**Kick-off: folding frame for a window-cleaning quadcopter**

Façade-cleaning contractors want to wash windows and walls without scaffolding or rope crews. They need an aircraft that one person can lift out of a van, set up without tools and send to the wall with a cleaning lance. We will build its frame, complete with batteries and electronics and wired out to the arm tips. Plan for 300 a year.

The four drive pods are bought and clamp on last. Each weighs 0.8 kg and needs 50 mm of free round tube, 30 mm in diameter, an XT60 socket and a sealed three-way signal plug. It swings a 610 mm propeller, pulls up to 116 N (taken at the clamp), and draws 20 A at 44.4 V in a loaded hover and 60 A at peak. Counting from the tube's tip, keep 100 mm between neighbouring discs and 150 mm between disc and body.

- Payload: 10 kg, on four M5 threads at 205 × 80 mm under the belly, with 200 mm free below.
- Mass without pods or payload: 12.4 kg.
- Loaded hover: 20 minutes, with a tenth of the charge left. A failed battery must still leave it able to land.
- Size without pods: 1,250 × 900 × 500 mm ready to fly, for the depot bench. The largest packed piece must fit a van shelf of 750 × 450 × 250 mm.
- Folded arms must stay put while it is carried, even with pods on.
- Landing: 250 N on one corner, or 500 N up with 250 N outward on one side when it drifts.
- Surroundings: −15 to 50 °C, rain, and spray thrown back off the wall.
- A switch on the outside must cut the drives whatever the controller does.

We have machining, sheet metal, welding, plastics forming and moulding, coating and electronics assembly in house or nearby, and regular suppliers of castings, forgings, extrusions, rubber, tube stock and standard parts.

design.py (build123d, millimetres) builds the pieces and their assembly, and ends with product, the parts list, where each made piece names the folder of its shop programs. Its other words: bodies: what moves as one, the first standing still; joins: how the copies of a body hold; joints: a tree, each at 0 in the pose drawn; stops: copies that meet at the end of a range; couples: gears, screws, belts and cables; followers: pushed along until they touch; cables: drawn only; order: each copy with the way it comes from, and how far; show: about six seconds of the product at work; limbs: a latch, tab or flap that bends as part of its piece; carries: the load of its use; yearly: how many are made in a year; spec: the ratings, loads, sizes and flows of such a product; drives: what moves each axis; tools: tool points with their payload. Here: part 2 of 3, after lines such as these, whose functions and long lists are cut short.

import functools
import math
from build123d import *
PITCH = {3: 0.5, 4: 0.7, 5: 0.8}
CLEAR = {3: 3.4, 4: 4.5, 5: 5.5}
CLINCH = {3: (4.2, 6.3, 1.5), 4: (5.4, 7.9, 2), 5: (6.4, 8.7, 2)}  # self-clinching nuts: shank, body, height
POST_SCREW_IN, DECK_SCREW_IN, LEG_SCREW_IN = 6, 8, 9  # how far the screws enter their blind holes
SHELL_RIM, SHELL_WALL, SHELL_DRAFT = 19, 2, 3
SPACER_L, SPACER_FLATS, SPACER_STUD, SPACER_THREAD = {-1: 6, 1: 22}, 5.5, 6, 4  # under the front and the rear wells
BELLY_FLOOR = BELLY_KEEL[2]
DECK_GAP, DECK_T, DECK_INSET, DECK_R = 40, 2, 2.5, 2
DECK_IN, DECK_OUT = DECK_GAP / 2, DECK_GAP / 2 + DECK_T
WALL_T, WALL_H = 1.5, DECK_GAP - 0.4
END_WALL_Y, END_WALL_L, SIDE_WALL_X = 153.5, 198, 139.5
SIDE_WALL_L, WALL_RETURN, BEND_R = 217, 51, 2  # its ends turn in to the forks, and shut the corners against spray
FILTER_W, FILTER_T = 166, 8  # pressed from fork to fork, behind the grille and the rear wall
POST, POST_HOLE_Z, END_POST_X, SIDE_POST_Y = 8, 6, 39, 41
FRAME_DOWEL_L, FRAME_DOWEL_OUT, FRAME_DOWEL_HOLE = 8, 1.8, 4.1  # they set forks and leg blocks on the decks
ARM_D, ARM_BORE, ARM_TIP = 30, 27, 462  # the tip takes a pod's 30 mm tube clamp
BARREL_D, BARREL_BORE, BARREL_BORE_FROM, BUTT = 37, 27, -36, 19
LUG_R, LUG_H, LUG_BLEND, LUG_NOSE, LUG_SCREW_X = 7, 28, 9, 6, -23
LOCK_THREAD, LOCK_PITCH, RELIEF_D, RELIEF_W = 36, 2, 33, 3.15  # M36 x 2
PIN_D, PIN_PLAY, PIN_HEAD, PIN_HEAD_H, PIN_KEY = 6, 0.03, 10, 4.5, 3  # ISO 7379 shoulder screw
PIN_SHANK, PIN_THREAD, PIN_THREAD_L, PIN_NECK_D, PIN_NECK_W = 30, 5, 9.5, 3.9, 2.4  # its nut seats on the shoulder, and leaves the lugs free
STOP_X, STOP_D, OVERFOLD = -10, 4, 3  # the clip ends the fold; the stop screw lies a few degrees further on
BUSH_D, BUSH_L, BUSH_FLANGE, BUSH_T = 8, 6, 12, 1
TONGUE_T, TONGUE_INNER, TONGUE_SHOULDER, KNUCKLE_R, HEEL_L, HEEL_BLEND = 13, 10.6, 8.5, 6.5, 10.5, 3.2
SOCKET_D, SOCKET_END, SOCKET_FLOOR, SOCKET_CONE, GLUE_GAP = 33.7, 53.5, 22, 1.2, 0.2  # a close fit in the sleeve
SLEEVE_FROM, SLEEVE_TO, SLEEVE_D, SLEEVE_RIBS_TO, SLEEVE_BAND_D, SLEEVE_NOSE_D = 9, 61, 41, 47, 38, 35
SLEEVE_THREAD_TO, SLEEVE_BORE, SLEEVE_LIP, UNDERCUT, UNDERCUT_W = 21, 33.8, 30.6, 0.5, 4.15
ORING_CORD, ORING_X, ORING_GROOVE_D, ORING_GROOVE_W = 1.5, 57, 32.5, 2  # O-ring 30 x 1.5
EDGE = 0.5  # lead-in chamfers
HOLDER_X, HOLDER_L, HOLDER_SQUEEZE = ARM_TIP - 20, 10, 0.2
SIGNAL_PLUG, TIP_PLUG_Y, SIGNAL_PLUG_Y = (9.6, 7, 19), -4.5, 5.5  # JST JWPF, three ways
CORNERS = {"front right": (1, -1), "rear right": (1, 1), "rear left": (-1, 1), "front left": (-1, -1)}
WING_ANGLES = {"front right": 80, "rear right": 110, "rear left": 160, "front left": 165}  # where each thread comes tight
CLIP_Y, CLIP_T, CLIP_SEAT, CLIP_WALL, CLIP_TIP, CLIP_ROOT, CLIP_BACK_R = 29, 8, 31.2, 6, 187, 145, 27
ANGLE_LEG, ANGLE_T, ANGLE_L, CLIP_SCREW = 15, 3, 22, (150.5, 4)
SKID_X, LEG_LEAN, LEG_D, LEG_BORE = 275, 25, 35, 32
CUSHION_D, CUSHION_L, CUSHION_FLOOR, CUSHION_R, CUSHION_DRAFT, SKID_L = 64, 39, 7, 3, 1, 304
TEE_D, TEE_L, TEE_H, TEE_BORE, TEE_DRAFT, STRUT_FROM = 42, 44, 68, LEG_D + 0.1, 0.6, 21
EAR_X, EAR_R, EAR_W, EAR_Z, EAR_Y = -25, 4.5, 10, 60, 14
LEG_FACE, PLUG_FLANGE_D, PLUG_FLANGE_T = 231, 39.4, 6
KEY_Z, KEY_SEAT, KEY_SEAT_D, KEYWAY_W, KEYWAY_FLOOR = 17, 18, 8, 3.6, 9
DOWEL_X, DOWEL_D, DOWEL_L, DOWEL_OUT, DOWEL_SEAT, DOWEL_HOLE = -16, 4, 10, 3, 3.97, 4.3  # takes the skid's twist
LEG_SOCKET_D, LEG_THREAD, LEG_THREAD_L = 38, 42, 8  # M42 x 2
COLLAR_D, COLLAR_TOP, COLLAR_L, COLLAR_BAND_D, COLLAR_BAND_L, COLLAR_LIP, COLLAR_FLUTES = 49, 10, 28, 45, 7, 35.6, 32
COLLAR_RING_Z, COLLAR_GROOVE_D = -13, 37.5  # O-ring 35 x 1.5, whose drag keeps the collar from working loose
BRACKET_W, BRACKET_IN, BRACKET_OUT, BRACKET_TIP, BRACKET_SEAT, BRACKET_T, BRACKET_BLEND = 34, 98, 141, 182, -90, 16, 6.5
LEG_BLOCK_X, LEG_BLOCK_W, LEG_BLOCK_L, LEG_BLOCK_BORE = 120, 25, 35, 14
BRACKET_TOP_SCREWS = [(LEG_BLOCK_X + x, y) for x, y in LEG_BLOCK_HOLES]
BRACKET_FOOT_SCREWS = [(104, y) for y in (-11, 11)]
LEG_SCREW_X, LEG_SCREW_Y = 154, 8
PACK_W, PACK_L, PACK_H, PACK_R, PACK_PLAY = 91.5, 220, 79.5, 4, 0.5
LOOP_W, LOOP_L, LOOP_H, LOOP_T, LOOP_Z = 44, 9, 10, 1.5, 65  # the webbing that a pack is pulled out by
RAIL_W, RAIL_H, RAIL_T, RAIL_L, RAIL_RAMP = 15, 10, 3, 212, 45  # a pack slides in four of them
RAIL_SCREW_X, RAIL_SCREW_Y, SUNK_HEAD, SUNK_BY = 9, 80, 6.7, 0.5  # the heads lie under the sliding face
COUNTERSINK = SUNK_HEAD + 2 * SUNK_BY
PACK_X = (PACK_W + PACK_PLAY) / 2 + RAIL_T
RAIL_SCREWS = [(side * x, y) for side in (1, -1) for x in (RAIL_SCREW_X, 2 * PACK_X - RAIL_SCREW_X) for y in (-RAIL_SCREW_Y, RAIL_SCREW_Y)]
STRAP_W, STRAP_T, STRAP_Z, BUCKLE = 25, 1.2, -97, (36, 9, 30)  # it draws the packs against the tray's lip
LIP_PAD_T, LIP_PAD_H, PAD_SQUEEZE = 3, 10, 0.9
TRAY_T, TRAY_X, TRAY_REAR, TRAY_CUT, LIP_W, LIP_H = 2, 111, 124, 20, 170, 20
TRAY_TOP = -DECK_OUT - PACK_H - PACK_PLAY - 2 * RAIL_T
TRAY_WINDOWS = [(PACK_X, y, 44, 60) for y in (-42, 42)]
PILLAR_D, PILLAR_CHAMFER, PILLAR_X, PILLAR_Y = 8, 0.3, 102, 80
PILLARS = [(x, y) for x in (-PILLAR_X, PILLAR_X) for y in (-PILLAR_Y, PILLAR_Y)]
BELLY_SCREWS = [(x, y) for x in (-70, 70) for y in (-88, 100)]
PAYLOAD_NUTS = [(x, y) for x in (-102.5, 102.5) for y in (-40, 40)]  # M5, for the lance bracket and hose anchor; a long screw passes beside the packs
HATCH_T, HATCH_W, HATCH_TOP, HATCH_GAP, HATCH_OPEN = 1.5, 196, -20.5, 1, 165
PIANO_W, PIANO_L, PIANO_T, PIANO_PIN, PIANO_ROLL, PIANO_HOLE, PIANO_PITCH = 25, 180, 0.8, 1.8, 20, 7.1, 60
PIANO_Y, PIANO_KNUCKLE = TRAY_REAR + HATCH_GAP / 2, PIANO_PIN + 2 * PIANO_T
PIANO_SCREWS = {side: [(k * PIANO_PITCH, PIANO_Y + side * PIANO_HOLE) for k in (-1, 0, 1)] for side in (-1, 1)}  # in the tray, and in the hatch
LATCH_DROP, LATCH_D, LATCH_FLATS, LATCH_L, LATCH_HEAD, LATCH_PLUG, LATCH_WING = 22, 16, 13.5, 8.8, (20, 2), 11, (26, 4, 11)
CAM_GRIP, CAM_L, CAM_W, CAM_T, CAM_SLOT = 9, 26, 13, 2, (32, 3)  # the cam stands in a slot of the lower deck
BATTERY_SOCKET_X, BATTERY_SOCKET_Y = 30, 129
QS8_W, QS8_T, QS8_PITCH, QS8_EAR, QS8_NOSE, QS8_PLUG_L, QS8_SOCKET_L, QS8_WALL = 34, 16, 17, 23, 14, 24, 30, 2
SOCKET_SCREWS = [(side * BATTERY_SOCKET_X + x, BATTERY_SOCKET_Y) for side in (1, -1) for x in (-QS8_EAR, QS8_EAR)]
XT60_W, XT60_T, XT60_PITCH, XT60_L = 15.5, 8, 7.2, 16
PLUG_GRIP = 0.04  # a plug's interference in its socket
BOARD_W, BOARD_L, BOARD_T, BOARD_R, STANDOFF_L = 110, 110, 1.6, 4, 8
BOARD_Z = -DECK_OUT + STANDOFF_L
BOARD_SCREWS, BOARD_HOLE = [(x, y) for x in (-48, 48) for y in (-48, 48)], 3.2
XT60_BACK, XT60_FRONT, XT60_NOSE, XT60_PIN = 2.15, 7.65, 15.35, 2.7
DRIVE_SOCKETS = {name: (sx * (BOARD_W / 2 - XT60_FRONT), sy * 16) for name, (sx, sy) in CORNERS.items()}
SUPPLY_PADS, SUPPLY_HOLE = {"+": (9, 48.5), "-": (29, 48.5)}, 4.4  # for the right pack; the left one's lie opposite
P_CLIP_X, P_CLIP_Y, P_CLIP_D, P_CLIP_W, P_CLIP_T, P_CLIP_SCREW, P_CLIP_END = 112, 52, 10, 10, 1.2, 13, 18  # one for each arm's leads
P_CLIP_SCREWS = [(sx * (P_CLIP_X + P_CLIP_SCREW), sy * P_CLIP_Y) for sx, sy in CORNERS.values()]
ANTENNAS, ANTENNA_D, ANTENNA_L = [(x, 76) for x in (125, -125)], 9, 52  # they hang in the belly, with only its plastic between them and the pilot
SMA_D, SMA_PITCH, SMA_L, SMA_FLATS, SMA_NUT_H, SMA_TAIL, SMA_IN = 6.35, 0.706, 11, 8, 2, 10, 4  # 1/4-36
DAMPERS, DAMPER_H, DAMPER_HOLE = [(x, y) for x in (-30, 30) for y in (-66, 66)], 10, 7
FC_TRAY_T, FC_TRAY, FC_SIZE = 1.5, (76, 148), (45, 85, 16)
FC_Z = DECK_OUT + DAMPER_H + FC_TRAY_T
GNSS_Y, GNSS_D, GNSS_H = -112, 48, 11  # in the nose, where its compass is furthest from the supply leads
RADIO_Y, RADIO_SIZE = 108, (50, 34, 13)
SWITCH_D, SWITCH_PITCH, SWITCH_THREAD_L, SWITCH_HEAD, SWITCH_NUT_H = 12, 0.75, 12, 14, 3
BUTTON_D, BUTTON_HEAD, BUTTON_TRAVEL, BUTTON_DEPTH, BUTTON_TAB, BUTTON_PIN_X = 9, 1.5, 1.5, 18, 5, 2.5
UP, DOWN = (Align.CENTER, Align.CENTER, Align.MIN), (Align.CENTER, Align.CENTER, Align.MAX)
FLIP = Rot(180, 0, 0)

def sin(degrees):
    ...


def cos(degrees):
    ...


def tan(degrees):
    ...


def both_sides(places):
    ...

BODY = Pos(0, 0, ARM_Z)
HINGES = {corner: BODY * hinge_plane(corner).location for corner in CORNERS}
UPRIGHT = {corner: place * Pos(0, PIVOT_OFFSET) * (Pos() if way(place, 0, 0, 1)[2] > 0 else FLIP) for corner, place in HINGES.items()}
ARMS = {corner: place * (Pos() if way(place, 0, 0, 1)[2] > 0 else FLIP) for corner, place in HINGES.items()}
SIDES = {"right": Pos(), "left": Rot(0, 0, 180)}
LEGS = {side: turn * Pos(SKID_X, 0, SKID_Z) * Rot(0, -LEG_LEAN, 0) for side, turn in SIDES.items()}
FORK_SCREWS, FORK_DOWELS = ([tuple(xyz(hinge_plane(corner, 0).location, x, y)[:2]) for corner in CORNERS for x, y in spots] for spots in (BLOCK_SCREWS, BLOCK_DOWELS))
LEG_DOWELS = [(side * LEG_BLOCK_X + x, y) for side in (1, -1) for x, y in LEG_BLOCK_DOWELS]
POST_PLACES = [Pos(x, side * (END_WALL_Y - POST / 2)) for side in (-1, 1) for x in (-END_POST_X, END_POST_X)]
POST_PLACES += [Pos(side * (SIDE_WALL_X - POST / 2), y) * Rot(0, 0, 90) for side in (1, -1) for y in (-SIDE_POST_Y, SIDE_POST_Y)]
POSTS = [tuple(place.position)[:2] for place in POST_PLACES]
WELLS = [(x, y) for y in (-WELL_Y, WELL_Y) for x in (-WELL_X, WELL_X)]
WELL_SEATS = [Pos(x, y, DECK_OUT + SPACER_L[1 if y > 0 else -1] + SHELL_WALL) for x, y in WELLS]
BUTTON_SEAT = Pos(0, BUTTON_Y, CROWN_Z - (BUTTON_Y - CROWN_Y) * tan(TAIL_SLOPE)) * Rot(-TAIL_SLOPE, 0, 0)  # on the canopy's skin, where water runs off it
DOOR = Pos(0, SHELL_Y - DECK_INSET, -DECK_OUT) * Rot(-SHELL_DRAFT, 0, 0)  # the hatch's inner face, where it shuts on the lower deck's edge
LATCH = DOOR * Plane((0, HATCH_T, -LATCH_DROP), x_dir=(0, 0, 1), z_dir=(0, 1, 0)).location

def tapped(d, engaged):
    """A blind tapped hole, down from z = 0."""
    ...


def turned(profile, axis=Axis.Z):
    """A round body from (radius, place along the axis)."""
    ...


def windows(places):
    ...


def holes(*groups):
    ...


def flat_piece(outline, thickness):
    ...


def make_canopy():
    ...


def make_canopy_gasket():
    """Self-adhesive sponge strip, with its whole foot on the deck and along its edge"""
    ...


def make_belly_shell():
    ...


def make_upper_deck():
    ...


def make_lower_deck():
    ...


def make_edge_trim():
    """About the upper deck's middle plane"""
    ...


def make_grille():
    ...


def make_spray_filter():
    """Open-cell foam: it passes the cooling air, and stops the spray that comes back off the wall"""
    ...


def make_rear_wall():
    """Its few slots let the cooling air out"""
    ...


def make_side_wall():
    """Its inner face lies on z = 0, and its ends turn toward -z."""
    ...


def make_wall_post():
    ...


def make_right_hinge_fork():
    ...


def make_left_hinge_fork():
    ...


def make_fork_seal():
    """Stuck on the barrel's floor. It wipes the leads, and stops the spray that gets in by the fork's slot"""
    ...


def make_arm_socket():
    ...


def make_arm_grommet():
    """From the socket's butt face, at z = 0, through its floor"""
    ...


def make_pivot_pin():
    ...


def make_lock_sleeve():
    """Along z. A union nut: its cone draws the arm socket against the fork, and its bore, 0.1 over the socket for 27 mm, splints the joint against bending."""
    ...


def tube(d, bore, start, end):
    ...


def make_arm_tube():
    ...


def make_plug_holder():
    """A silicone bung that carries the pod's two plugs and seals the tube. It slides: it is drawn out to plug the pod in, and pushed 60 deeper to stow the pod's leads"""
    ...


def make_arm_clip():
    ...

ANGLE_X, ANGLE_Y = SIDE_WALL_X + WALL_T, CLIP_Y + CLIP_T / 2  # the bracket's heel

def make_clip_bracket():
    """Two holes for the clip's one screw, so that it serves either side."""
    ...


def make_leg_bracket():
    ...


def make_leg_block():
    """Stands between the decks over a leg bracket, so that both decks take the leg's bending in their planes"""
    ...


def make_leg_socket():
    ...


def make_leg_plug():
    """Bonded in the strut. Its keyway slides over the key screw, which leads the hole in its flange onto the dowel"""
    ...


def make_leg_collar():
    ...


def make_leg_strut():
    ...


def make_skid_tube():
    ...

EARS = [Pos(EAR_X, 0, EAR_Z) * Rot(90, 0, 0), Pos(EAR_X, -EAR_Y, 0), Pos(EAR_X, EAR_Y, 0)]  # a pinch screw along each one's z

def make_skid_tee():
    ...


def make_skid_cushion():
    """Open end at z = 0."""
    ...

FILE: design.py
# ---------------------------------------------------------------- battery bay
LIP_Y = PAD_SQUEEZE - LIP_PAD_T - PACK_L / 2
TRAY_FRONT = LIP_Y + BEND_R  # where the lip's bend begins
TRAY_HOLES = [(CLEAR[4], PILLARS + both_sides(BRACKET_FOOT_SCREWS)), (CLINCH[3][0], PIANO_SCREWS[-1]), (CLINCH[4][0], BELLY_SCREWS), (CLINCH[5][0], PAYLOAD_NUTS), (3, RAIL_SCREWS)]


def tray_outline():
    """The flat floor, without its lip."""
    half = [(LIP_W / 2, TRAY_FRONT), (LIP_W / 2, TRAY_FRONT + 3), (TRAY_X - TRAY_CUT, TRAY_FRONT + 3), (TRAY_X, TRAY_FRONT + 3 + TRAY_CUT),
            (TRAY_X, TRAY_REAR - TRAY_X + HATCH_W / 2), (HATCH_W / 2, TRAY_REAR)]
    with BuildSketch() as floor:
        Polygon(*half, *[(-x, y) for x, y in half[::-1]], align=None)
        add(windows(TRAY_WINDOWS), mode=Mode.SUBTRACT)
        add(holes(*TRAY_HOLES), mode=Mode.SUBTRACT)
    return floor.sketch


def bent_corner(width, thickness, y, side):
    """A quarter bend that rises from a sheet on z = 0, toward +y or -y."""
    with BuildPart() as corner:
        with BuildSketch(Plane.YZ):
            with Locations((y, BEND_R + thickness)):
                Circle(BEND_R + thickness)
                Circle(BEND_R, mode=Mode.SUBTRACT)
                Rectangle(10, 10, align=(Align.MIN if side > 0 else Align.MAX, Align.MAX), mode=Mode.INTERSECT)
        extrude(amount=width / 2, both=True)
    return corner.part


def make_battery_tray():
    with BuildPart() as tray:
        extrude(tray_outline(), amount=TRAY_T, dir=(0, 0, 1))
        add(bent_corner(LIP_W, TRAY_T, TRAY_FRONT, -1))
        with Locations((0, TRAY_FRONT - BEND_R - TRAY_T / 2, BEND_R + TRAY_T)):
            Box(LIP_W, TRAY_T, LIP_H - BEND_R - TRAY_T, align=UP)
    return tray.part


def make_pack_rail():
    """An angle along z, with its heel on the axis. Its ends are cut aslant both ways, and lead the pack in."""
    with BuildPart() as rail:
        with BuildSketch():
            Rectangle(RAIL_W, RAIL_T, align=(Align.MIN, Align.MIN))
            Rectangle(RAIL_T, RAIL_H, align=(Align.MIN, Align.MIN))
        extrude(amount=RAIL_L / 2, both=True)
        for end in (1, -1):
            split(bisect_by=Plane((0, 0, end * RAIL_L / 2), z_dir=(tan(RAIL_RAMP), tan(RAIL_RAMP), end)), keep=Keep.BOTTOM)
            with Locations(Pos(RAIL_SCREW_X, RAIL_T, end * RAIL_SCREW_Y) * Rot(-90, 0, 0)):
                add(turned([(0, 0), (COUNTERSINK / 2, 0), (CLEAR[3] / 2, (CLEAR[3] - COUNTERSINK) / 2), (CLEAR[3] / 2, -RAIL_T), (0, -RAIL_T)]), mode=Mode.SUBTRACT)
    return rail.part


def make_battery_strap():
    """Its sewn eyes sit on the rear pillars, and its buckle lies behind the packs."""
    corner = (PACK_X + PACK_W / 2 - PACK_R, PACK_L / 2 - PACK_R)
    eyes = both_sides([(PILLAR_X, PILLAR_Y)])
    with BuildSketch() as course:
        Polygon(eyes[1], eyes[0], *both_sides([corner]), align=None)
    with BuildPart() as strap:
        with BuildSketch():
            offset(course.sketch, amount=PACK_R + STRAP_T)
            add(offset(course.sketch, amount=PACK_R, mode=Mode.PRIVATE), mode=Mode.SUBTRACT)
            with Locations((0, PILLAR_Y)):
                Rectangle(2 * PILLAR_X, 2 * PILLAR_D, mode=Mode.SUBTRACT)
            add(holes((PILLAR_D + 2 * STRAP_T, eyes)))
            add(holes((PILLAR_D, eyes)), mode=Mode.SUBTRACT)
        extrude(amount=STRAP_W)
        with BuildSketch(Plane.XY.offset(STRAP_W / 2)):
            with Locations((0, PACK_L / 2)):
                RectangleRounded(*BUCKLE[:2], 3, align=(Align.CENTER, Align.MIN))
        extrude(amount=BUCKLE[2] / 2, both=True)
    return strap.part


HATCH_Z, HATCH_FROM = TRAY_TOP - TRAY_T, TRAY_REAR + HATCH_GAP
HATCH_HEEL = (DOOR.position.Y + (HATCH_Z + HATCH_T + DECK_OUT) * tan(SHELL_DRAFT), HATCH_Z + HATCH_T)  # y and z of its inner corner
DOOR_H = (HATCH_TOP - HATCH_HEEL[1]) / cos(SHELL_DRAFT)


def latch_hole():
    """Its flats keep the latch's barrel from turning."""
    with BuildSketch() as hole:
        Circle(LATCH_D / 2 + 0.1)
        Rectangle(2 * LATCH_D, LATCH_FLATS + 0.2, mode=Mode.INTERSECT)
    return hole.sketch


def make_battery_hatch():
    """Its floor goes on from the tray's, and its door lies in the belly's wall."""
    heel, up, out = Vector(HATCH_HEEL), Vector(sin(SHELL_DRAFT), cos(SHELL_DRAFT)), Vector(cos(SHELL_DRAFT), -sin(SHELL_DRAFT))
    outer_heel = heel + Vector(HATCH_T * tan(45 - SHELL_DRAFT / 2), -HATCH_T)
    with BuildPart() as hatch:
        with BuildSketch(Plane.YZ) as side:
            Polygon((HATCH_FROM, HATCH_Z), outer_heel, heel + up * DOOR_H + out * HATCH_T, heel + up * DOOR_H, heel, (HATCH_FROM, heel.Y), align=None)
            fillet(side.vertices().sort_by_distance(heel)[0], BEND_R)
            fillet(side.vertices().sort_by_distance(outer_heel)[0], BEND_R + HATCH_T)
        extrude(amount=HATCH_W / 2, both=True)
        extrude(holes((CLINCH[3][0], PIANO_SCREWS[1])), amount=HATCH_Z, mode=Mode.SUBTRACT)
        extrude(LATCH * latch_hole(), amount=2 * HATCH_T, both=True, mode=Mode.SUBTRACT)
    return hatch.part


def piano_leaf(side):
    """Its back lies on z = 0, and its knuckles run along x."""
    with BuildPart() as leaf:
        with Locations((0, side * PIANO_W / 4)):
            Box(PIANO_L, PIANO_W / 2, PIANO_T, align=UP)
        with Locations(Pos(0, 0, PIANO_KNUCKLE / 2) * Rot(0, 90, 0)):
            Cylinder(PIANO_KNUCKLE / 2, PIANO_L)
        with Locations((0, side * 0.15, 0)), GridLocations(2 * PIANO_ROLL, 0, PIANO_L // (2 * PIANO_ROLL) + (side > 0), 1):
            Box(PIANO_ROLL + 0.2, PIANO_KNUCKLE + 0.4, 3 * PIANO_KNUCKLE, mode=Mode.SUBTRACT)
        extrude(holes((CLEAR[3], [(x, side * PIANO_HOLE) for x, _ in PIANO_SCREWS[side]])), amount=PIANO_T, mode=Mode.SUBTRACT)
        with Locations(Pos(0, 0, PIANO_KNUCKLE / 2) * Rot(0, 90, 0)):
            Cylinder(PIANO_PIN / 2 + 0.03 * (side > 0), PIANO_L, mode=Mode.SUBTRACT if side > 0 else Mode.ADD)
    return leaf.part


def make_tray_leaf():
    return piano_leaf(-1)


def make_hatch_leaf():
    return piano_leaf(1)


def make_latch_barrel():
    """The door's outer face is z = 0."""
    with BuildPart() as barrel:
        Cylinder(LATCH_D / 2, LATCH_L, align=DOWN)
        Box(LATCH_D, LATCH_FLATS, LATCH_L, align=DOWN, mode=Mode.INTERSECT)
        Cylinder(LATCH_HEAD[0] / 2, LATCH_HEAD[1], align=UP)
        chamfer(barrel.edges().sort_by(Axis.Z)[-1], EDGE)
        Cylinder(LATCH_PLUG / 2 + 0.05, 3 * LATCH_L, mode=Mode.SUBTRACT)
    return barrel.part


def make_latch_wing():
    with BuildPart() as wing:
        with Locations((0, 0, LATCH_HEAD[1] + 0.1)):
            Box(*LATCH_WING, align=UP)
            fillet(wing.edges().filter_by(Axis.Y).group_by(Axis.Z)[-1], LATCH_WING[2] / 2)
            Cylinder(LATCH_D / 2, LATCH_HEAD[1], align=UP)
            Cylinder(LATCH_PLUG / 2, LATCH_HEAD[1] + 0.1 + CAM_GRIP, align=DOWN)
    return wing.part


def make_latch_cam():
    """With the screw that holds it on the wing's shaft. Shut, it points along x."""
    with BuildPart() as cam:
        with BuildSketch(Plane.XY.offset(-CAM_GRIP)):
            with Locations((-CAM_W / 2, 0)):
                SlotOverall(CAM_L + CAM_W / 2, CAM_W, align=(Align.MIN, Align.CENTER))
        extrude(amount=-CAM_T)
        with BuildSketch(Plane.XY.offset(-CAM_GRIP)):
            RegularPolygon(3.5, 6, major_radius=False)
        extrude(amount=-CAM_T - 3)
    return cam.part


def make_latch_nut():
    return hexagon_nut(LATCH_D, 19, 3)


def pad_outline(w, length):
    with BuildSketch() as pad:
        RectangleRounded(w, length, 3)
    return pad.sketch


def make_lip_pad():
    return flat_piece(pad_outline(LIP_W - LIP_PAD_H, LIP_PAD_H), LIP_PAD_T)


PILLAR_L = -DECK_OUT - TRAY_TOP


def make_tray_pillar():
    with BuildPart() as pillar:
        Cylinder(PILLAR_D / 2, PILLAR_L)
        chamfer(pillar.edges().filter_by(GeomType.CIRCLE), PILLAR_CHAMFER)
        with Locations(Pos(0, 0, PILLAR_L / 2), FLIP * Pos(0, 0, PILLAR_L / 2)):
            add(tapped(4, DECK_SCREW_IN), mode=Mode.SUBTRACT)
    return pillar.part


def rounded_box(w, length, h, r):
    with BuildPart() as case:
        Box(w, length, h, align=UP)
        fillet(case.edges().filter_by(Axis.Z), r)
        chamfer(case.edges().group_by(Axis.Z)[-1], r / 4)
    return case.part


def make_battery_pack():
    with BuildPart() as pack:
        Box(PACK_W, PACK_L, PACK_H, align=UP)
        fillet(pack.edges(), PACK_R)
        with BuildSketch(Plane.XY.offset(LOOP_Z)):
            with Locations((0, PACK_L / 2)):
                RectangleRounded(LOOP_W, 2 * LOOP_L, LOOP_L - 1)
                RectangleRounded(LOOP_W - 2 * LOOP_T, 2 * (LOOP_L - LOOP_T), LOOP_L - 1 - LOOP_T, mode=Mode.SUBTRACT)
        extrude(amount=LOOP_H)
    return pack.part


def keyed(w, t):
    """The outline of an XT or QS plug: two cut corners key it, and mark its minus end."""
    with BuildSketch() as outline:
        Rectangle(w, t)
        chamfer(outline.vertices().group_by(Axis.X)[0], t / 4)
    return outline.sketch


def make_battery_socket():
    """QS8 panel socket; its flange lies on z = 0, its mouth looks down, and its leads leave a potted cap sideways."""
    with BuildPart() as socket:
        with BuildSketch(Plane.XY.offset(-DECK_T)):
            add(keyed(QS8_W, QS8_T))
        extrude(amount=QS8_SOCKET_L)
        with BuildSketch():
            SlotCenterToCenter(2 * QS8_EAR, 8)
            add(holes((3, both_sides([(QS8_EAR, 0)]))), mode=Mode.SUBTRACT)
        extrude(amount=5)
        with BuildSketch(Plane.XY.offset(-DECK_T)):
            add(keyed(QS8_W - 2 * QS8_WALL, QS8_T - 2 * QS8_WALL))
        extrude(amount=QS8_NOSE, mode=Mode.SUBTRACT)
    return socket.part


def make_battery_plug():
    with BuildPart() as plug:
        extrude(keyed(QS8_W, QS8_T), amount=-QS8_PLUG_L)
        extrude(keyed(QS8_W - 2 * QS8_WALL + PLUG_GRIP, QS8_T - 2 * QS8_WALL + PLUG_GRIP), amount=QS8_NOSE)
    return plug.part


# ---------------------------------------------------------------- electronics
def make_power_board():
    pins = [(x, y + side * XT60_PITCH / 2) for x, y in DRIVE_SOCKETS.values() for side in (-1, 1)]
    with BuildPart() as board:
        with BuildSketch():
            RectangleRounded(BOARD_W, BOARD_L, BOARD_R)
            add(holes((BOARD_HOLE, BOARD_SCREWS), (XT60_PIN, pins), (SUPPLY_HOLE, both_sides(SUPPLY_PADS.values()))), mode=Mode.SUBTRACT)
        extrude(amount=BOARD_T)
    return board.part


def make_drive_socket():
    """XT60PW on the board's top face, its mouth toward +x."""
    with BuildPart() as socket:
        with BuildSketch(Plane.YZ.offset(XT60_BACK)):
            with Locations((0, XT60_T / 2)):
                add(keyed(XT60_W, XT60_T))
        extrude(amount=XT60_FRONT - XT60_BACK)
        with BuildSketch(Plane.YZ.offset(XT60_FRONT)):
            with Locations((0, XT60_T / 2)):
                add(keyed(XT60_W - 2, XT60_T - 2))
        extrude(amount=XT60_NOSE - XT60_FRONT)
        with GridLocations(0, XT60_PITCH, 1, 2):
            with Locations((0, 0, XT60_T / 2 + 1)):
                Cylinder(XT60_PIN / 2 - 0.05, XT60_T / 2 + 1 + BOARD_T + 1, align=DOWN)
            with Locations((0, 0, XT60_T / 2)):
                Box(XT60_BACK, 1.6, 1.6, align=(Align.MIN, Align.CENTER, Align.CENTER))
    return socket.part


def make_drive_plug():
    with BuildPart() as plug:
        extrude(keyed(XT60_W, XT60_T), amount=XT60_L)
        extrude(keyed(XT60_W - 2 - PLUG_GRIP, XT60_T - 2 - PLUG_GRIP), amount=XT60_NOSE - XT60_FRONT, mode=Mode.SUBTRACT)
    return plug.part


def make_tip_power_plug():
    with BuildPart() as plug:
        extrude(keyed(XT60_W, XT60_T), amount=HOLDER_L)
        extrude(keyed(XT60_W - 2, XT60_T - 2), amount=HOLDER_L + XT60_NOSE - XT60_FRONT)
        with BuildSketch(Plane.XY.offset(HOLDER_L)):
            add(holes((3.5, both_sides([(XT60_PITCH / 2, 0)]))))
        extrude(amount=XT60_L, mode=Mode.SUBTRACT)
    return plug.part


def make_tip_signal_plug():
    """Its latch, which also keys it, stands on the side toward +y."""
    w, t, length = SIGNAL_PLUG
    with BuildPart() as plug:
        with BuildSketch():
            RectangleRounded(w, t, 2)
        extrude(amount=length)
        with BuildSketch(Plane.YZ):
            Polygon((t / 2, length - 1), (t / 2, length - 3), (t / 2 + 0.8, length - 4), (t / 2 + 0.8, HOLDER_L + 1), (t / 2 + 1.8, HOLDER_L + 1), (t / 2 + 1.8, length - 4), align=None)
        extrude(amount=w / 5, both=True)
        with BuildSketch(Plane.XY.offset(length)):
            with GridLocations(2, 0, 3, 1):
                Rectangle(1, 1)
        extrude(amount=-HOLDER_L / 2, mode=Mode.SUBTRACT)
    return plug.part


def make_lead_clip():
    """A nylon P-clip on z = 0; the leads run along y, and its screw stands toward +x."""
    with BuildPart() as clip:
        with BuildSketch(Plane.XZ):
            Rectangle(P_CLIP_END, 2 * P_CLIP_T, align=(Align.MIN, Align.MIN))
            with Locations((0, P_CLIP_D / 2 + P_CLIP_T)):
                Circle(P_CLIP_D / 2 + P_CLIP_T)
                Circle(P_CLIP_D / 2, mode=Mode.SUBTRACT)
        extrude(amount=P_CLIP_W / 2, both=True)
        extrude(holes((CLEAR[4], [(P_CLIP_SCREW, 0)])), amount=2 * P_CLIP_T, mode=Mode.SUBTRACT)
    return clip.part


def make_antenna_socket():
    """SMA bulkhead socket; its hexagon lies on z = 0."""
    with BuildPart() as socket:
        with BuildSketch():
            RegularPolygon(SMA_FLATS / 2, 6, major_radius=False)
        extrude(amount=SMA_NUT_H)
        Cylinder(SMA_FLATS / 4, SMA_TAIL, align=UP)
        Cylinder(SMA_D / 2, SMA_L, align=DOWN)
    return socket.part


def make_antenna_nut():
    return hexagon_nut(SMA_D, SMA_FLATS, SMA_NUT_H)


def make_antenna():
    with BuildPart() as antenna:
        Cone(ANTENNA_D / 2, ANTENNA_D / 2 - 1, ANTENNA_L, align=UP)
        fillet(antenna.edges().sort_by(Axis.Z)[-1], 3)
        Cylinder(SMA_D / 2, SMA_IN, align=UP, mode=Mode.SUBTRACT)
    return antenna.part


def controller_tray_outline():
    with BuildSketch() as tray:
        RectangleRounded(*FC_TRAY, 8)
        add(holes((DAMPER_HOLE, DAMPERS)), mode=Mode.SUBTRACT)
    return tray.sketch


def make_controller_tray():
    return flat_piece(controller_tray_outline(), FC_TRAY_T)


def make_damper():
    """A silicone ball with a button at each end; z = 0 is the deck's top."""
    neck, lip = DAMPER_HOLE / 2, DAMPER_HOLE / 2 + 1.2
    low, high = -DECK_T, DAMPER_H + FC_TRAY_T
    with BuildPart() as damper:
        add(turned([(2, low - 1.5), (lip - 0.6, low - 1.5), (lip, low), (neck, low), (neck, 0), (lip, 0), (lip, DAMPER_H), (neck, DAMPER_H), (neck, high), (lip, high), (lip - 0.6, high + 1.5), (2, high + 1.5)]))
        with BuildSketch(Plane.XZ):
            with Locations((2.5, DAMPER_H / 2)):
                Circle(4)
                Rectangle(4, 8, align=(Align.MIN, Align.CENTER), mode=Mode.INTERSECT)
        revolve()
    return damper.part


def make_flight_controller():
    return rounded_box(*FC_SIZE, 4)


def make_radio():
    return rounded_box(*RADIO_SIZE, 3)


def make_gnss_receiver():
    with BuildPart() as puck:
        Cylinder(GNSS_D / 2, GNSS_H, align=UP)
        fillet(puck.edges().sort_by(Axis.Z)[-1], 4)
    return puck.part


def make_arming_switch():
    head, thread, bore = SWITCH_HEAD / 2, SWITCH_D / 2, BUTTON_D / 2 + 0.1
    with BuildPart() as body:
        add(turned([(0, -BUTTON_DEPTH), (thread - 1, -BUTTON_DEPTH), (thread - 1, -SWITCH_THREAD_L), (thread, -SWITCH_THREAD_L), (thread, 0), (head, 0), (head, 0.7),
                    (head - 0.8, BUTTON_HEAD), (bore, BUTTON_HEAD), (bore, -1 - BUTTON_TRAVEL), (0, -1 - BUTTON_TRAVEL)]))
        with Locations(*both_sides([(BUTTON_PIN_X, 0, -BUTTON_DEPTH)])):
            Box(0.5, 2.2, BUTTON_TAB, align=DOWN)
    return body.part


def make_arming_button():
    with BuildPart() as button:
        with Locations((0, 0, -1)):
            Cylinder(BUTTON_D / 2, 1 + BUTTON_HEAD + 0.3, align=UP)
        fillet(button.edges().sort_by(Axis.Z)[-1], 0.25)
    return button.part


def make_switch_nut():
    return hexagon_nut(SWITCH_D, SWITCH_HEAD, SWITCH_NUT_H)


# ---------------------------------------------------------------- standard parts
def socket_screw(d, length, head, height, key, dome):
    with BuildPart() as screw:
        Cylinder(head / 2, height, align=UP)
        if dome:
            chamfer(screw.edges().sort_by(Axis.Z)[-1], height * 0.3, head * 0.22, reference=screw.faces().filter_by(GeomType.CYLINDER)[0])
            fillet(screw.edges().filter_by(GeomType.CIRCLE).sort_by(Axis.Z)[1], height * 0.9)
        Cylinder(d / 2, length, align=DOWN)
        chamfer(screw.edges().sort_by(Axis.Z)[0], 0.12 * d)
        with BuildSketch(Plane.XY.offset(height)):
            RegularPolygon(key / 2, 6, major_radius=False)
        extrude(amount=-0.55 * height, mode=Mode.SUBTRACT)
    return screw.part


def button_screw(d, length):
    """ISO 7380"""
    return socket_screw(d, length, *{3: (5.7, 1.65, 2), 4: (7.6, 2.2, 2.5)}[d], dome=True)


def cap_screw(d, length):
    """ISO 4762"""
    return socket_screw(d, length, *{3: (5.5, 3, 2.5), 4: (7, 4, 3), 5: (8.5, 5, 4)}[d], dome=False)


def sunk_screw(length):
    """ISO 10642 M3; the top of its head is z = 0."""
    with BuildPart() as screw:
        add(turned([(0, 0), (SUNK_HEAD / 2, 0), (1.5, 1.5 - SUNK_HEAD / 2), (1.5, 0.3 - length), (1.2, -length), (0, -length)]))
        with BuildSketch():
            RegularPolygon(1, 6, major_radius=False)
        extrude(amount=-1.1, mode=Mode.SUBTRACT)
    return screw.part


def hexagon_spacer(length):
    """M3, with a stud below z = 0 and a tapped hole in its top."""
    with BuildPart() as spacer:
        with BuildSketch():
            RegularPolygon(SPACER_FLATS / 2, 6, major_radius=False)
        extrude(amount=length)
        Cylinder(1.5, SPACER_STUD, align=DOWN)
        with Locations((0, 0, length)):
            Cylinder(1.5, SPACER_THREAD, align=DOWN, mode=Mode.SUBTRACT)
    return spacer.part


def thumb_screw(d, length, head, disc, height, grooves):
    with BuildPart() as screw:
        with Locations((0, 0, height)):
            Cylinder(head / 2, disc, align=DOWN)
        chamfer(screw.edges().filter_by(GeomType.CIRCLE), disc * 0.12)
        with Locations((0, 0, height - disc / 2)), PolarLocations(head / 2, grooves):
            Box(0.6, 0.6, disc, rotation=(0, 0, 45), mode=Mode.SUBTRACT)
        Cylinder(d, height - disc / 2, align=UP)
        Cylinder(d / 2, length, align=DOWN)
    return screw.part


def hexagon_nut(d, flats, height, collar=0):
    with BuildPart() as nut:
        with BuildSketch():
            RegularPolygon(flats / 2, 6, major_radius=False)
        extrude(amount=height)
        Cylinder(0.47 * flats, height + collar, align=UP)
        Cylinder(d / 2, height + collar, align=UP, mode=Mode.SUBTRACT)
    return nut.part


def clinch_nut(d):
    shank, body, height = CLINCH[d]
    return turned([(d / 2, -0.9), (shank / 2, -0.9), (shank / 2, 0), (body / 2, 0), (body / 2, height), (d / 2, height)])


def make_pivot_bush():
    return turned([(PIN_D / 2, BUSH_T), (BUSH_FLANGE / 2, BUSH_T), (BUSH_FLANGE / 2, 0), (BUSH_D / 2, 0), (BUSH_D / 2, BUSH_T - BUSH_L + 0.5),
                   (BUSH_D / 2 - 0.3, BUSH_T - BUSH_L), (PIN_D / 2, BUSH_T - BUSH_L)])


def o_ring(bore):
    with BuildPart() as ring:
        Torus((bore + ORING_CORD) / 2, ORING_CORD / 2)
    return ring.part


def dowel_pin(length):
    """ISO 2338"""
    with BuildPart() as dowel:
        Cylinder(DOWEL_D / 2, length, align=UP)
        chamfer(dowel.edges().filter_by(GeomType.CIRCLE), DOWEL_D / 10)
    return dowel.part


# ---------------------------------------------------------------- places
ALONG = Rot(0, 90, 0) * Rot(0, 0, 90)  # a piece's z along a hinge's x, its x along the hinge's y
SLEEVES = {corner: HINGES[corner] * Rot(WING_ANGLES[corner], 0, 0) * ALONG for corner in CORNERS}
HOLDERS = [place * ALONG * Pos(0, 0, HOLDER_X) for place in ARMS.values()]
FRONT_WALL, REAR_WALL = (BODY * Pos(0, side * END_WALL_Y) * Rot(-90 * side, 0, 0) for side in (-1, 1))
SIDE_WALLS = [BODY * turn * Plane.YZ.offset(SIDE_WALL_X).location for turn in SIDES.values()]
ANGLES = [BODY * Pos(ANGLE_X, ANGLE_Y), BODY * Pos(-ANGLE_X, ANGLE_Y) * Rot(0, 180, 0)]
BATTERY_SOCKETS = [BODY * Pos(side * BATTERY_SOCKET_X, BATTERY_SOCKET_Y, -DECK_IN) * Rot(0, 0, 90 + 90 * side) for side in (1, -1)]  # plus ends inward
DRIVE_PLACES = {corner: BODY * Pos(x, y, BOARD_Z + BOARD_T) * Rot(0, 0, 0 if x > 0 else 180) for corner, (x, y) in DRIVE_SOCKETS.items()}
CLIPS = [BODY * Pos(0, CLIP_Y) * turn * Rot(90, 0, 0) * Pos(0, 0, -CLIP_T / 2) for turn in SIDES.values()]
SWITCH = BODY * BUTTON_SEAT
PIANO = BODY * Pos(0, PIANO_Y, HATCH_Z) * Rot(0, 180, 0)
RAILS = [BODY * Plane((side * PACK_X + hand * PACK_X, 0, z), x_dir=(-hand, 0, 0), z_dir=(0, hand * up, 0)).location
         for z, up in ((TRAY_TOP, 1), (-DECK_OUT, -1)) for side in (1, -1) for hand in (1, -1)]
LEAD_CLIPS = [BODY * Pos(sx * P_CLIP_X, sy * P_CLIP_Y, -DECK_IN) * Rot(0, 0, 90 - 90 * sx) for sx, sy in CORNERS.values()]
CLIP_SEATS = [BODY * Pos(side * CLIP_SCREW[0], CLIP_Y - CLIP_T / 2, CLIP_SCREW[1]) * Rot(90, 0, 0) for side in (1, -1)]
POST_HEIGHTS = (-POST_HOLE_Z, POST_HOLE_Z)


def above(points, z):
    return [BODY * Pos(x, y, z) for x, y in points]


def below(points, z):
    return [place * FLIP for place in above(points, z)]


def copies(piece, places):
    return [place * piece for place in places]


if __name__ == "__main__":
    assembly = Compound(children=[
        BODY * make_canopy(),  # Canopy-1
        BODY * Pos(0, 0, DECK_OUT) * make_canopy_gasket(),  # Canopy gasket-1
        *copies(button_screw(3, 5), [BODY * seat for seat in WELL_SEATS]),  # Canopy screw
        *copies(hexagon_spacer(SPACER_L[-1]), above(WELLS[:2], DECK_OUT)),  # Front spacer
        *copies(hexagon_spacer(SPACER_L[1]), above(WELLS[2:], DECK_OUT)),  # Rear spacer
        *copies(clinch_nut(3), below(WELLS, DECK_IN)),  # Canopy nut
        BODY * make_belly_shell(),  # Belly shell-1
        *copies(button_screw(4, 6), below(BELLY_SCREWS, BELLY_FLOOR)),  # Belly screw
        BODY * Pos(0, 0, DECK_IN) * make_upper_deck(),  # Upper deck-1

        BODY * Pos(0, 0, -DECK_OUT) * make_lower_deck(),  # Lower deck-1
        BODY * Pos(0, 0, DECK_IN + DECK_T / 2) * make_edge_trim(),  # Edge trim-1
        *copies(dowel_pin(FRAME_DOWEL_L), above(FORK_DOWELS + LEG_DOWELS, -DECK_IN - FRAME_DOWEL_OUT) + below(FORK_DOWELS, DECK_IN + FRAME_DOWEL_OUT)),  # Frame dowel
        *copies(make_wall_post(), [BODY * place for place in POST_PLACES]),  # Wall post
        *copies(button_screw(3, 8), below(POSTS, -DECK_OUT) + above(POSTS, DECK_OUT)),  # Post screw
        FRONT_WALL * make_grille(),  # Grille-1
        *copies(make_spray_filter(), [wall * Pos(0, 0, -POST - FILTER_T) for wall in (FRONT_WALL, REAR_WALL)]),  # Spray filter
        REAR_WALL * make_rear_wall(),  # Rear wall-1
        *copies(make_side_wall(), SIDE_WALLS),  # Side wall
        *copies(button_screw(3, 8), [wall * Pos(x, z, WALL_T) for wall in (FRONT_WALL, REAR_WALL) for x in (-END_POST_X, END_POST_X) for z in POST_HEIGHTS]),  # Wall screw
        *copies(button_screw(3, 8), [wall * Pos(y, z, WALL_T) for wall, y in zip(SIDE_WALLS, (-SIDE_POST_Y, SIDE_POST_Y)) for z in POST_HEIGHTS]),  # Wall screw
        *copies(make_clip_bracket(), ANGLES),  # Clip bracket
        *copies(button_screw(3, 10), [angle * Pos(ANGLE_T, SIDE_POST_Y - ANGLE_Y, z) * Rot(0, 90, 0) for angle in ANGLES for z in POST_HEIGHTS]),  # Clip bracket screw
        *copies(make_arm_clip(), CLIPS),  # Arm clip
        *copies(button_screw(4, 18), CLIP_SEATS),  # Clip screw
        *copies(hexagon_nut(4, 7, 3.2, 1.8), [seat * FLIP * Pos(0, 0, CLIP_T + ANGLE_T) for seat in CLIP_SEATS]),  # Clip nut
        *copies(make_right_hinge_fork(), [HINGES["front right"], HINGES["rear right"]]),  # Right hinge fork
        *copies(make_left_hinge_fork(), [HINGES["rear left"], HINGES["front left"]]),  # Left hinge fork
        *copies(button_screw(4, 10), below(FORK_SCREWS, -DECK_OUT) + above(FORK_SCREWS, DECK_OUT)),  # Fork screw
        *copies(make_pivot_pin(), [pivot * Pos(0, 0, LUG_H / 2) for pivot in UPRIGHT.values()]),  # Pivot pin
        *copies(tube(12, 6.4, 0, 1.6), [pivot * FLIP * Pos(0, 0, LUG_H / 2) for pivot in UPRIGHT.values()]),  # Pivot washer
        *copies(hexagon_nut(5, 8, 4.7, 1.5), [pivot * FLIP * Pos(0, 0, PIN_SHANK - LUG_H / 2) for pivot in UPRIGHT.values()]),  # Pivot nut
        *copies(button_screw(3, 6), [pivot * Pos(LUG_SCREW_X, 0, LUG_H / 2) for pivot in UPRIGHT.values()]),  # Lug screw
        *copies(make_fork_seal(), [place * ALONG * Pos(0, 0, BARREL_BORE_FROM) for place in HINGES.values()]),  # Fork seal
        *copies(button_screw(4, 25), [pivot * Pos(STOP_X, 0, LUG_H / 2) for pivot in UPRIGHT.values()]),  # Stop screw
        *copies(make_arm_socket(), HINGES.values()),  # Arm socket
        *copies(make_arm_grommet(), [place * ALONG * Pos(0, 0, BUTT) for place in HINGES.values()]),  # Arm grommet
        *copies(make_pivot_bush(), [pivot * turn * Pos(0, 0, TONGUE_T / 2) for pivot in UPRIGHT.values() for turn in (Pos(), FLIP)]),  # Pivot bush
        *copies(make_arm_tube(), [place * ALONG for place in HINGES.values()]),  # Arm tube
        *copies(make_lock_sleeve(), SLEEVES.values()),  # Lock sleeve
        *copies(o_ring(ARM_D), [place * Pos(0, 0, ORING_X) for place in SLEEVES.values()]),  # Sleeve O-ring
        *copies(make_plug_holder(), [place * Pos(0, 0, HOLDER_L) * Rot(0, 180, 0) for place in HOLDERS]),  # Plug holder
        *copies(make_tip_power_plug(), [place * Pos(0, TIP_PLUG_Y) for place in HOLDERS]),  # Tip power plug
        *copies(make_tip_signal_plug(), [place * Pos(0, SIGNAL_PLUG_Y) for place in HOLDERS]),  # Tip signal plug
        *copies(make_leg_bracket(), [BODY * turn for turn in SIDES.values()]),  # Leg bracket
        *copies(make_leg_block(), above(both_sides([(LEG_BLOCK_X, 0)]), DECK_IN)),  # Leg block
        *copies(cap_screw(4, 50), above(both_sides(BRACKET_TOP_SCREWS), DECK_OUT)),  # Leg bracket screw
        *copies(make_leg_socket(), [leg * Pos(0, 0, LEG_FACE) for leg in LEGS.values()]),  # Leg socket
        *copies(cap_screw(5, 25), above([(side * LEG_SCREW_X, y) for side in (1, -1) for y in (-LEG_SCREW_Y, LEG_SCREW_Y)], BRACKET_SEAT + BRACKET_T)),  # Leg screw
        *copies(thumb_screw(3, 8, 12, 2.5, 7.5, 34), [leg * Pos(KEY_SEAT, 0, LEG_FACE + KEY_Z) * Rot(0, 90, 0) for leg in LEGS.values()]),  # Key screw
        *copies(dowel_pin(DOWEL_L), [leg * Pos(DOWEL_X, 0, LEG_FACE - DOWEL_OUT) for leg in LEGS.values()]),  # Leg dowel
        *copies(make_leg_plug(), [leg * Pos(0, 0, LEG_FACE) for leg in LEGS.values()]),  # Leg plug
        *copies(make_leg_collar(), [leg * Pos(0, 0, LEG_FACE) for leg in LEGS.values()]),  # Leg collar
        *copies(o_ring(LEG_D), [leg * Pos(0, 0, LEG_FACE + COLLAR_RING_Z) for leg in LEGS.values()]),  # Collar O-ring
        *copies(make_leg_strut(), LEGS.values()),  # Leg strut
        *copies(make_skid_tee(), LEGS.values()),  # Skid tee
        *copies(cap_screw(3, 16), [leg * ear * Pos(0, 0, EAR_W / 2) for leg in LEGS.values() for ear in EARS]),  # Tee screw
        *copies(hexagon_nut(3, 5.5, 2.4, 1.6), [leg * ear * FLIP * Pos(0, 0, EAR_W / 2) for leg in LEGS.values() for ear in EARS]),  # Tee nut
        *copies(make_skid_tube(), [leg * Rot(90, 0, 0) for leg in LEGS.values()]),  # Skid tube
        *copies(make_skid_cushion(), [leg * Rot(turn, 0, 0) * Pos(0, 0, SKID_L / 2 - CUSHION_L) for leg in LEGS.values() for turn in (90, -90)]),  # Skid cushion
        *copies(make_tray_pillar(), above(PILLARS, TRAY_TOP + PILLAR_L / 2)),  # Tray pillar
        *copies(button_screw(4, 10), above(PILLARS, -DECK_IN)),  # Hanger screw
        BODY * Pos(0, 0, TRAY_TOP - TRAY_T) * make_battery_tray(),  # Battery tray-1
        *copies(button_screw(4, 10), below(both_sides(BRACKET_FOOT_SCREWS) + PILLARS, TRAY_TOP - TRAY_T)),  # Tray screw
        *copies(clinch_nut(4), above(BELLY_SCREWS, TRAY_TOP)),  # Tray nut
        *copies(clinch_nut(5), above(PAYLOAD_NUTS, TRAY_TOP)),  # Payload nut
        *copies(make_pack_rail(), RAILS),  # Pack rail
        *copies(sunk_screw(5), above(RAIL_SCREWS, TRAY_TOP + RAIL_T - SUNK_BY) + below(RAIL_SCREWS, SUNK_BY - DECK_OUT - RAIL_T)),  # Rail screw
        BODY * Pos(0, LIP_Y, TRAY_TOP + LIP_H - TRAY_T - LIP_PAD_H / 2) * Rot(-90, 0, 0) * make_lip_pad(),  # Lip pad-1
        *copies(make_battery_pack(), above([(PACK_X, 0), (-PACK_X, 0)], TRAY_TOP + RAIL_T)),  # Battery pack
        BODY * Pos(0, 0, STRAP_Z) * make_battery_strap(),  # Battery strap-1
        *copies(make_battery_socket(), BATTERY_SOCKETS),  # Battery socket
        *copies(button_screw(3, 6), below(SOCKET_SCREWS, -DECK_OUT)),  # Socket screw
        *copies(make_battery_plug(), [place * Pos(0, 0, -DECK_T) for place in BATTERY_SOCKETS]),  # Battery plug
        BODY * make_battery_hatch(),  # Battery hatch-1
        PIANO * make_tray_leaf(),  # Tray leaf-1
        PIANO * make_hatch_leaf(),  # Hatch leaf-1
        *copies(button_screw(3, 5), below(PIANO_SCREWS[-1] + PIANO_SCREWS[1], HATCH_Z - PIANO_T)),  # Hatch screw
        *copies(clinch_nut(3), above(PIANO_SCREWS[-1], TRAY_TOP) + above(PIANO_SCREWS[1], HATCH_Z + HATCH_T)),  # Hatch nut
        BODY * LATCH * make_latch_barrel(),  # Latch barrel-1
        BODY * LATCH * make_latch_wing(),  # Latch wing-1
        BODY * LATCH * make_latch_cam(),  # Latch cam-1
        BODY * LATCH * Pos(0, 0, -HATCH_T) * FLIP * make_latch_nut(),  # Latch nut-1
        *copies(tube(CLINCH[3][0], 3, 0, STANDOFF_L), above(BOARD_SCREWS, -DECK_OUT)),  # Board standoff
        BODY * Pos(0, 0, BOARD_Z) * make_power_board(),  # Power board-1
        *copies(button_screw(3, 6), above(BOARD_SCREWS, BOARD_Z + BOARD_T)),  # Board screw
        *copies(make_drive_socket(), DRIVE_PLACES.values()),  # Drive socket
        *copies(make_drive_plug(), [place * Pos(XT60_FRONT, 0, XT60_T / 2) * ALONG for place in DRIVE_PLACES.values()]),  # Drive plug
        *copies(make_lead_clip(), LEAD_CLIPS),  # Lead clip
        *copies(button_screw(4, 8), above(P_CLIP_SCREWS, 2 * P_CLIP_T - DECK_IN)),  # Lead clip screw
        *copies(clinch_nut(4), below(P_CLIP_SCREWS, -DECK_OUT)),  # Lead clip nut
        *copies(make_antenna_socket(), above(ANTENNAS, -DECK_IN)),  # Antenna socket
        *copies(make_antenna_nut(), below(ANTENNAS, -DECK_OUT)),  # Antenna nut
        *copies(make_antenna(), below(ANTENNAS, SMA_IN - SMA_L - DECK_IN)),  # Antenna
        *copies(make_damper(), above(DAMPERS, DECK_OUT)),  # Damper
        BODY * Pos(0, 0, DECK_OUT + DAMPER_H) * make_controller_tray(),  # Controller tray-1
        BODY * Pos(0, 0, FC_Z) * make_flight_controller(),  # Flight controller-1
        BODY * Pos(0, RADIO_Y, DECK_OUT) * make_radio(),  # Radio-1
        BODY * Pos(0, GNSS_Y, DECK_OUT) * make_gnss_receiver(),  # GNSS receiver-1
        SWITCH * make_arming_switch(),  # Arming switch-1
        SWITCH * make_arming_button(),  # Arming button-1
        SWITCH * Pos(0, 0, -SHELL_WALL) * FLIP * make_switch_nut(),  # Switch nut-1
    ])


# ---------------------------------------------------------------- product
def named(piece, *numbers):
    """Copies 1 to n of a piece, or first to last."""
    first, last = numbers if len(numbers) == 2 else (1, numbers[0])
    return [f"{piece}-{k}" for k in range(first, last + 1)]


def thread(male, d, pitch, start, end):
    return {"male": male, "d": d, "pitch": pitch, "from": start, "to": end}


def made(name, material, finish, **more):
    return {name: {"folder": name.lower().replace(" ", "_"), "material": material, "finish": finish, **more}}


def bought(name, sold_as, finish="stainless steel", **more):
    return {name: {"bought": sold_as, "finish": finish, **more}}


def carbon(name, d, bore, length):
    grams = round(math.pi / 4 * (d * d - bore * bore) * length * 0.00155)
    return bought(name, f"roll-wrapped carbon tube {d} x {bore} x {length}", CARBON, material="carbon fibre", grams=grams)


def spacer(name, length):
    return bought(name, f"male-female hexagon standoff M3 x {length} + {SPACER_STUD}, {SPACER_FLATS} across flats", material="stainless steel 303", grams=round(0.2 * length + 0.1, 1),
                  threads=[thread(True, 3, PITCH[3], [0, 0, -0.75], [0, 0, -SPACER_STUD]), thread(False, 3, PITCH[3], [0, 0, length], [0, 0, length - SPACER_THREAD])])


GREEN, BLACK, CARBON, BLACK_PLASTIC = "#238a36 plastic", "#1b2326 anodised aluminium", "#1f292c plastic", "#15181a plastic"
BLACK_STEEL = "#1b2326 stainless steel"
AL6061, AL7075, AL5052, POM = "aluminium 6061-T6", "aluminium 7075-T6", "aluminium 5052-H32", "acetal (POM)"
FORK_THREAD = [thread(True, LOCK_THREAD, LOCK_PITCH, [LUG_R + RELIEF_W, 0, 0], [BUTT, 0, 0])]
SWITCH_NAME = "panel push button 12 mm, latching, flush, IP67 with panel seal, 36 V 2 A"
LATCH_NAME = f"quarter-turn wing latch {LATCH_D} mm, grip {CAM_GRIP}, cam {CAM_L}, with stops and a spring detent"
PIANO_NAME = f"piano hinge {PIANO_W} x {PIANO_T}, {PIANO_L} long, stainless, plain holes every {PIANO_PITCH}"
SMA_NAME = "SMA bulkhead socket on RG178 lead, with nut"
PIECES = {
    **made("Canopy", "ASA", GREEN), **made("Belly shell", "ASA", GREEN),
    **made("Lip pad", "foam", "black foam"), **made("Spray filter", "foam", "black foam"), **made("Fork seal", "foam", "black foam"),
    **made("Pack rail", "HDPE", BLACK_PLASTIC),
    **made("Upper deck", AL6061, BLACK), **made("Lower deck", AL6061, BLACK),
    **made("Grille", AL6061, BLACK), **made("Rear wall", AL6061, BLACK), **made("Side wall", AL5052, BLACK),
    **made("Wall post", AL6061, BLACK), **made("Tray pillar", AL6061, BLACK), **made("Clip bracket", AL6061, BLACK),
    **made("Arm clip", POM, BLACK_PLASTIC), **made("Plug holder", "silicone", "black rubber"), **made("Skid tee", "PA6-GF30", CARBON),
    **made("Right hinge fork", AL7075, BLACK, threads=FORK_THREAD), **made("Left hinge fork", AL7075, BLACK, threads=FORK_THREAD),
    **made("Arm socket", AL7075, BLACK),
    **made("Lock sleeve", AL6061, BLACK, threads=[thread(False, LOCK_THREAD, LOCK_PITCH, [0, 0, SLEEVE_FROM], [0, 0, SLEEVE_THREAD_TO])]),
    **made("Leg bracket", AL6061, BLACK), **made("Leg block", AL6061, BLACK), **made("Leg plug", AL6061, BLACK),
    **made("Leg socket", AL6061, BLACK, threads=[thread(True, LEG_THREAD, LOCK_PITCH, [0, 0, 0], [0, 0, LEG_THREAD_L])]),
    **made("Leg collar", AL6061, BLACK, threads=[thread(False, LEG_THREAD, LOCK_PITCH, [0, 0, COLLAR_TOP], [0, 0, UNDERCUT_W - PLUG_FLANGE_T])]),
    **made("Skid cushion", "foam", "#1d272b foam"),
    **made("Battery tray", AL5052, BLACK), **made("Battery hatch", AL5052, "#238a36 paint"),
    **made("Controller tray", AL6061, BLACK), **made("Power board", "FR4", "green"),
    **carbon("Arm tube", ARM_D, ARM_BORE, ARM_TIP - SOCKET_FLOOR),
    **carbon("Leg strut", LEG_D, LEG_BORE, LEG_FACE - PLUG_FLANGE_T - STRUT_FROM),
    **carbon("Skid tube", LEG_D, LEG_BORE, SKID_L - 2 * CUSHION_FLOOR),
    **bought("Fork screw", "ISO7380 M4x10"), **bought("Hanger screw", "ISO7380 M4x10"), **bought("Tray screw", "ISO7380 M4x10"),
    **bought("Belly screw", "ISO7380 M4x6 with nylon locking patch"), **bought("Stop screw", "ISO7380 M4x25"), **bought("Leg bracket screw", "ISO4762 M4x50"),
    **bought("Post screw", "ISO7380 M3x8"), **bought("Wall screw", "ISO7380 M3x8", BLACK_STEEL),
    **bought("Clip bracket screw", "ISO7380 M3x10"), **bought("Clip screw", "ISO7380 M4x18"), **bought("Clip nut", "ISO10511 M4"),
    **bought("Socket screw", "ISO7380 M3x6"), **bought("Board screw", "ISO7380 M3x6"),
    **bought("Canopy screw", "ISO7380 M3x5 with nylon locking patch"), **bought("Tee screw", "ISO4762 M3x16", BLACK_STEEL), **bought("Leg screw", "ISO4762 M5x25"),
    **bought("Pivot nut", "ISO7040 M5"), **bought("Tee nut", "ISO10511 M3", BLACK_STEEL), **bought("Leg dowel", "ISO2338 4x10"),
    **bought("Canopy nut", "CLINCH M3"), **bought("Tray nut", "CLINCH M4"), **bought("Payload nut", "CLINCH M5"), **bought("Board standoff", "STANDOFF M3x8"),
    **bought("Key screw", "knurled thumb screw M3 x 8, with collar and nylon locking patch, head 12 x 7.5", BLACK_STEEL, material="stainless steel 303", grams=3.6, threads=[thread(True, 3, PITCH[3], [0, 0, 0], [0, 0, -8])]),
    **bought("Hatch screw", "ISO7380 M3x5"), **bought("Hatch nut", "CLINCH M3"), **bought("Rail screw", "ISO10642 M3x5"), **bought("Lug screw", "ISO7380 M3x6"),
    **bought("Lead clip screw", "ISO7380 M4x8"), **bought("Lead clip nut", "CLINCH M4"), **bought("Frame dowel", "ISO2338 4x8"), **bought("Pivot washer", "ISO7089 M6"),
    **spacer("Front spacer", SPACER_L[-1]), **spacer("Rear spacer", SPACER_L[1]),
    **bought("Pivot pin", "shoulder screw 6 x 30, M5, ISO 7379, stainless", material="stainless steel 303", grams=10.3,
             threads=[thread(True, PIN_THREAD, PITCH[PIN_THREAD], [0, 0, -PIN_SHANK - PIN_NECK_W], [0, 0, -PIN_SHANK - PIN_THREAD_L])]),
    **bought("Tray leaf", PIANO_NAME, material="stainless steel 304", grams=22), **bought("Hatch leaf", PIANO_NAME, material="stainless steel 304", grams=18),
    **bought("Latch barrel", LATCH_NAME, BLACK_STEEL, material="stainless steel 304", grams=9, threads=[thread(True, LATCH_D, 1, [0, 0, 0], [0, 0, -LATCH_L])]),
    **bought("Latch wing", LATCH_NAME, BLACK_STEEL, material="stainless steel 304", grams=18), **bought("Latch cam", LATCH_NAME, material="stainless steel 304", grams=7),
    **bought("Latch nut", LATCH_NAME, material="stainless steel 304", grams=2.6, threads=[thread(False, LATCH_D, 1, [0, 0, 0], [0, 0, 3])]),
    **bought("Battery strap", f"webbing strap {STRAP_W} mm with cam buckle and sewn eyes, 1500 N", "black fabric", material="polyester webbing", grams=30, flexible=True),
    **bought("Canopy gasket", "self-adhesive EPDM sponge lip seal 4 x 4, by the metre", "black foam", material="foam", grams=6),
    **bought("Edge trim", "rubber U edging for 2 mm sheet, by the metre", "black rubber", material="rubber EPDM", grams=6),
    **bought("Arm grommet", "rubber grommet for a 16 mm hole, 16 x 12, 2 mm panel", "black rubber", material="rubber EPDM", grams=1.4, flexible=True),
    **bought("Lead clip", "nylon P-clip 10 mm, 10 wide, M4, black", BLACK_PLASTIC, material="PA6", grams=0.85),
    **bought("Antenna socket", SMA_NAME, "brass", material="brass", grams=3.5, threads=[thread(True, SMA_D, SMA_PITCH, [0, 0, 0], [0, 0, -SMA_L])]),
    **bought("Antenna nut", SMA_NAME, "brass", material="brass", grams=0.4, threads=[thread(False, SMA_D, SMA_PITCH, [0, 0, 0], [0, 0, SMA_NUT_H])]),
    **bought("Antenna", "2.4 GHz stub antenna with SMA plug, 2 dBi", BLACK_PLASTIC, material="ABS", grams=6, threads=[thread(False, SMA_D, SMA_PITCH, [0, 0, 0], [0, 0, SMA_IN])]),
    **bought("Pivot bush", "flanged plain bush 6 x 8 x 6, flange 12, plastic", "dark grey plastic", material="filled pa6 with solid lubricant", grams=0.28),
    **bought("Sleeve O-ring", "ORING 30x1.5", "black rubber", material="rubber NBR"), **bought("Collar O-ring", "ORING 35x1.5", "black rubber", material="rubber NBR"),
    **bought("Damper", "silicone damping ball 13 x 10, for 7 mm holes", "blue rubber", material="silicone", grams=1.2),
    **bought("Battery pack", "lithium polymer battery pack 12S 44.4 V 16.5 Ah, 165 A, in a splash-proof hard case, with protection, thermistor and pull loop", "dark grey plastic", material="lithium polymer", grams=3700),
    **bought("Battery socket", "QS8 panel socket, 110 A continuous and 180 A peak, with potted 8 AWG leads and M3 brass inserts", BLACK_PLASTIC, material="PA6", grams=32, threads=[thread(False, 3, PITCH[3], [x, 0, 0], [x, 0, 5]) for x in (-QS8_EAR, QS8_EAR)]),
    **bought("Battery plug", "QS8-S anti-spark plug, 110 A continuous and 180 A peak", BLACK_PLASTIC, material="PA6", grams=26),
    **bought("Drive socket", "XT60PW board socket 60 A", "yellow plastic", material="PA6", grams=4),
    **bought("Drive plug", "XT60 plug 60 A", "yellow plastic", material="PA6", grams=4),
    **bought("Tip power plug", "XT60 cable socket 60 A", BLACK_PLASTIC, material="PA6", grams=4),
    **bought("Tip signal plug", "JST JWPF receptacle, 3 ways, keyed, latching, IPX7", "white plastic", material="PBT-GF30", grams=1.2),
    **bought("Flight controller", "flight controller with gyros, accelerometers and barometer, 5 V 2.5 W", "dark grey plastic", material="ABS", grams=75),
    **bought("Radio", "2.4 GHz radio receiver and data link with two antenna ports, 12 V 3 W", "dark grey plastic", material="ABS", grams=35),
    **bought("GNSS receiver", "GNSS receiver with compass, 5 V 0.5 W", "white plastic", material="ABS", grams=32),
    **bought("Arming switch", SWITCH_NAME, BLACK_STEEL, material="stainless steel 304", grams=5, threads=[thread(True, SWITCH_D, SWITCH_PITCH, [0, 0, 0], [0, 0, -SWITCH_THREAD_L])]),
    **bought("Arming button", SWITCH_NAME, BLACK_STEEL, material="stainless steel 304", grams=0.8),
    **bought("Switch nut", SWITCH_NAME, "nickel", material="nickel brass", grams=1.1, threads=[thread(False, SWITCH_D, SWITCH_PITCH, [0, 0, 0], [0, 0, SWITCH_NUT_H])]),
}

BODIES, JOINTS, STOPS, COUPLES, LIMBS, FOLLOWERS, FREE = {"frame": []}, [], [], [], [], [], {}
JOINS = [["Canopy gasket-1", "Upper deck-1", "glue"], ["Edge trim-1", "Upper deck-1", "snap"], ["Flight controller-1", "Controller tray-1", "glue"], ["Radio-1", "Upper deck-1", "glue"],
         ["GNSS receiver-1", "Upper deck-1", "glue"], ["Lip pad-1", "Battery tray-1", "glue"], *[[foam, "Lower deck-1", "glue"] for foam in named("Spray filter", 2)],
         ["Battery strap-1", "Tray pillar-2", "tie"], ["Battery strap-1", "Tray pillar-4", "tie"]]
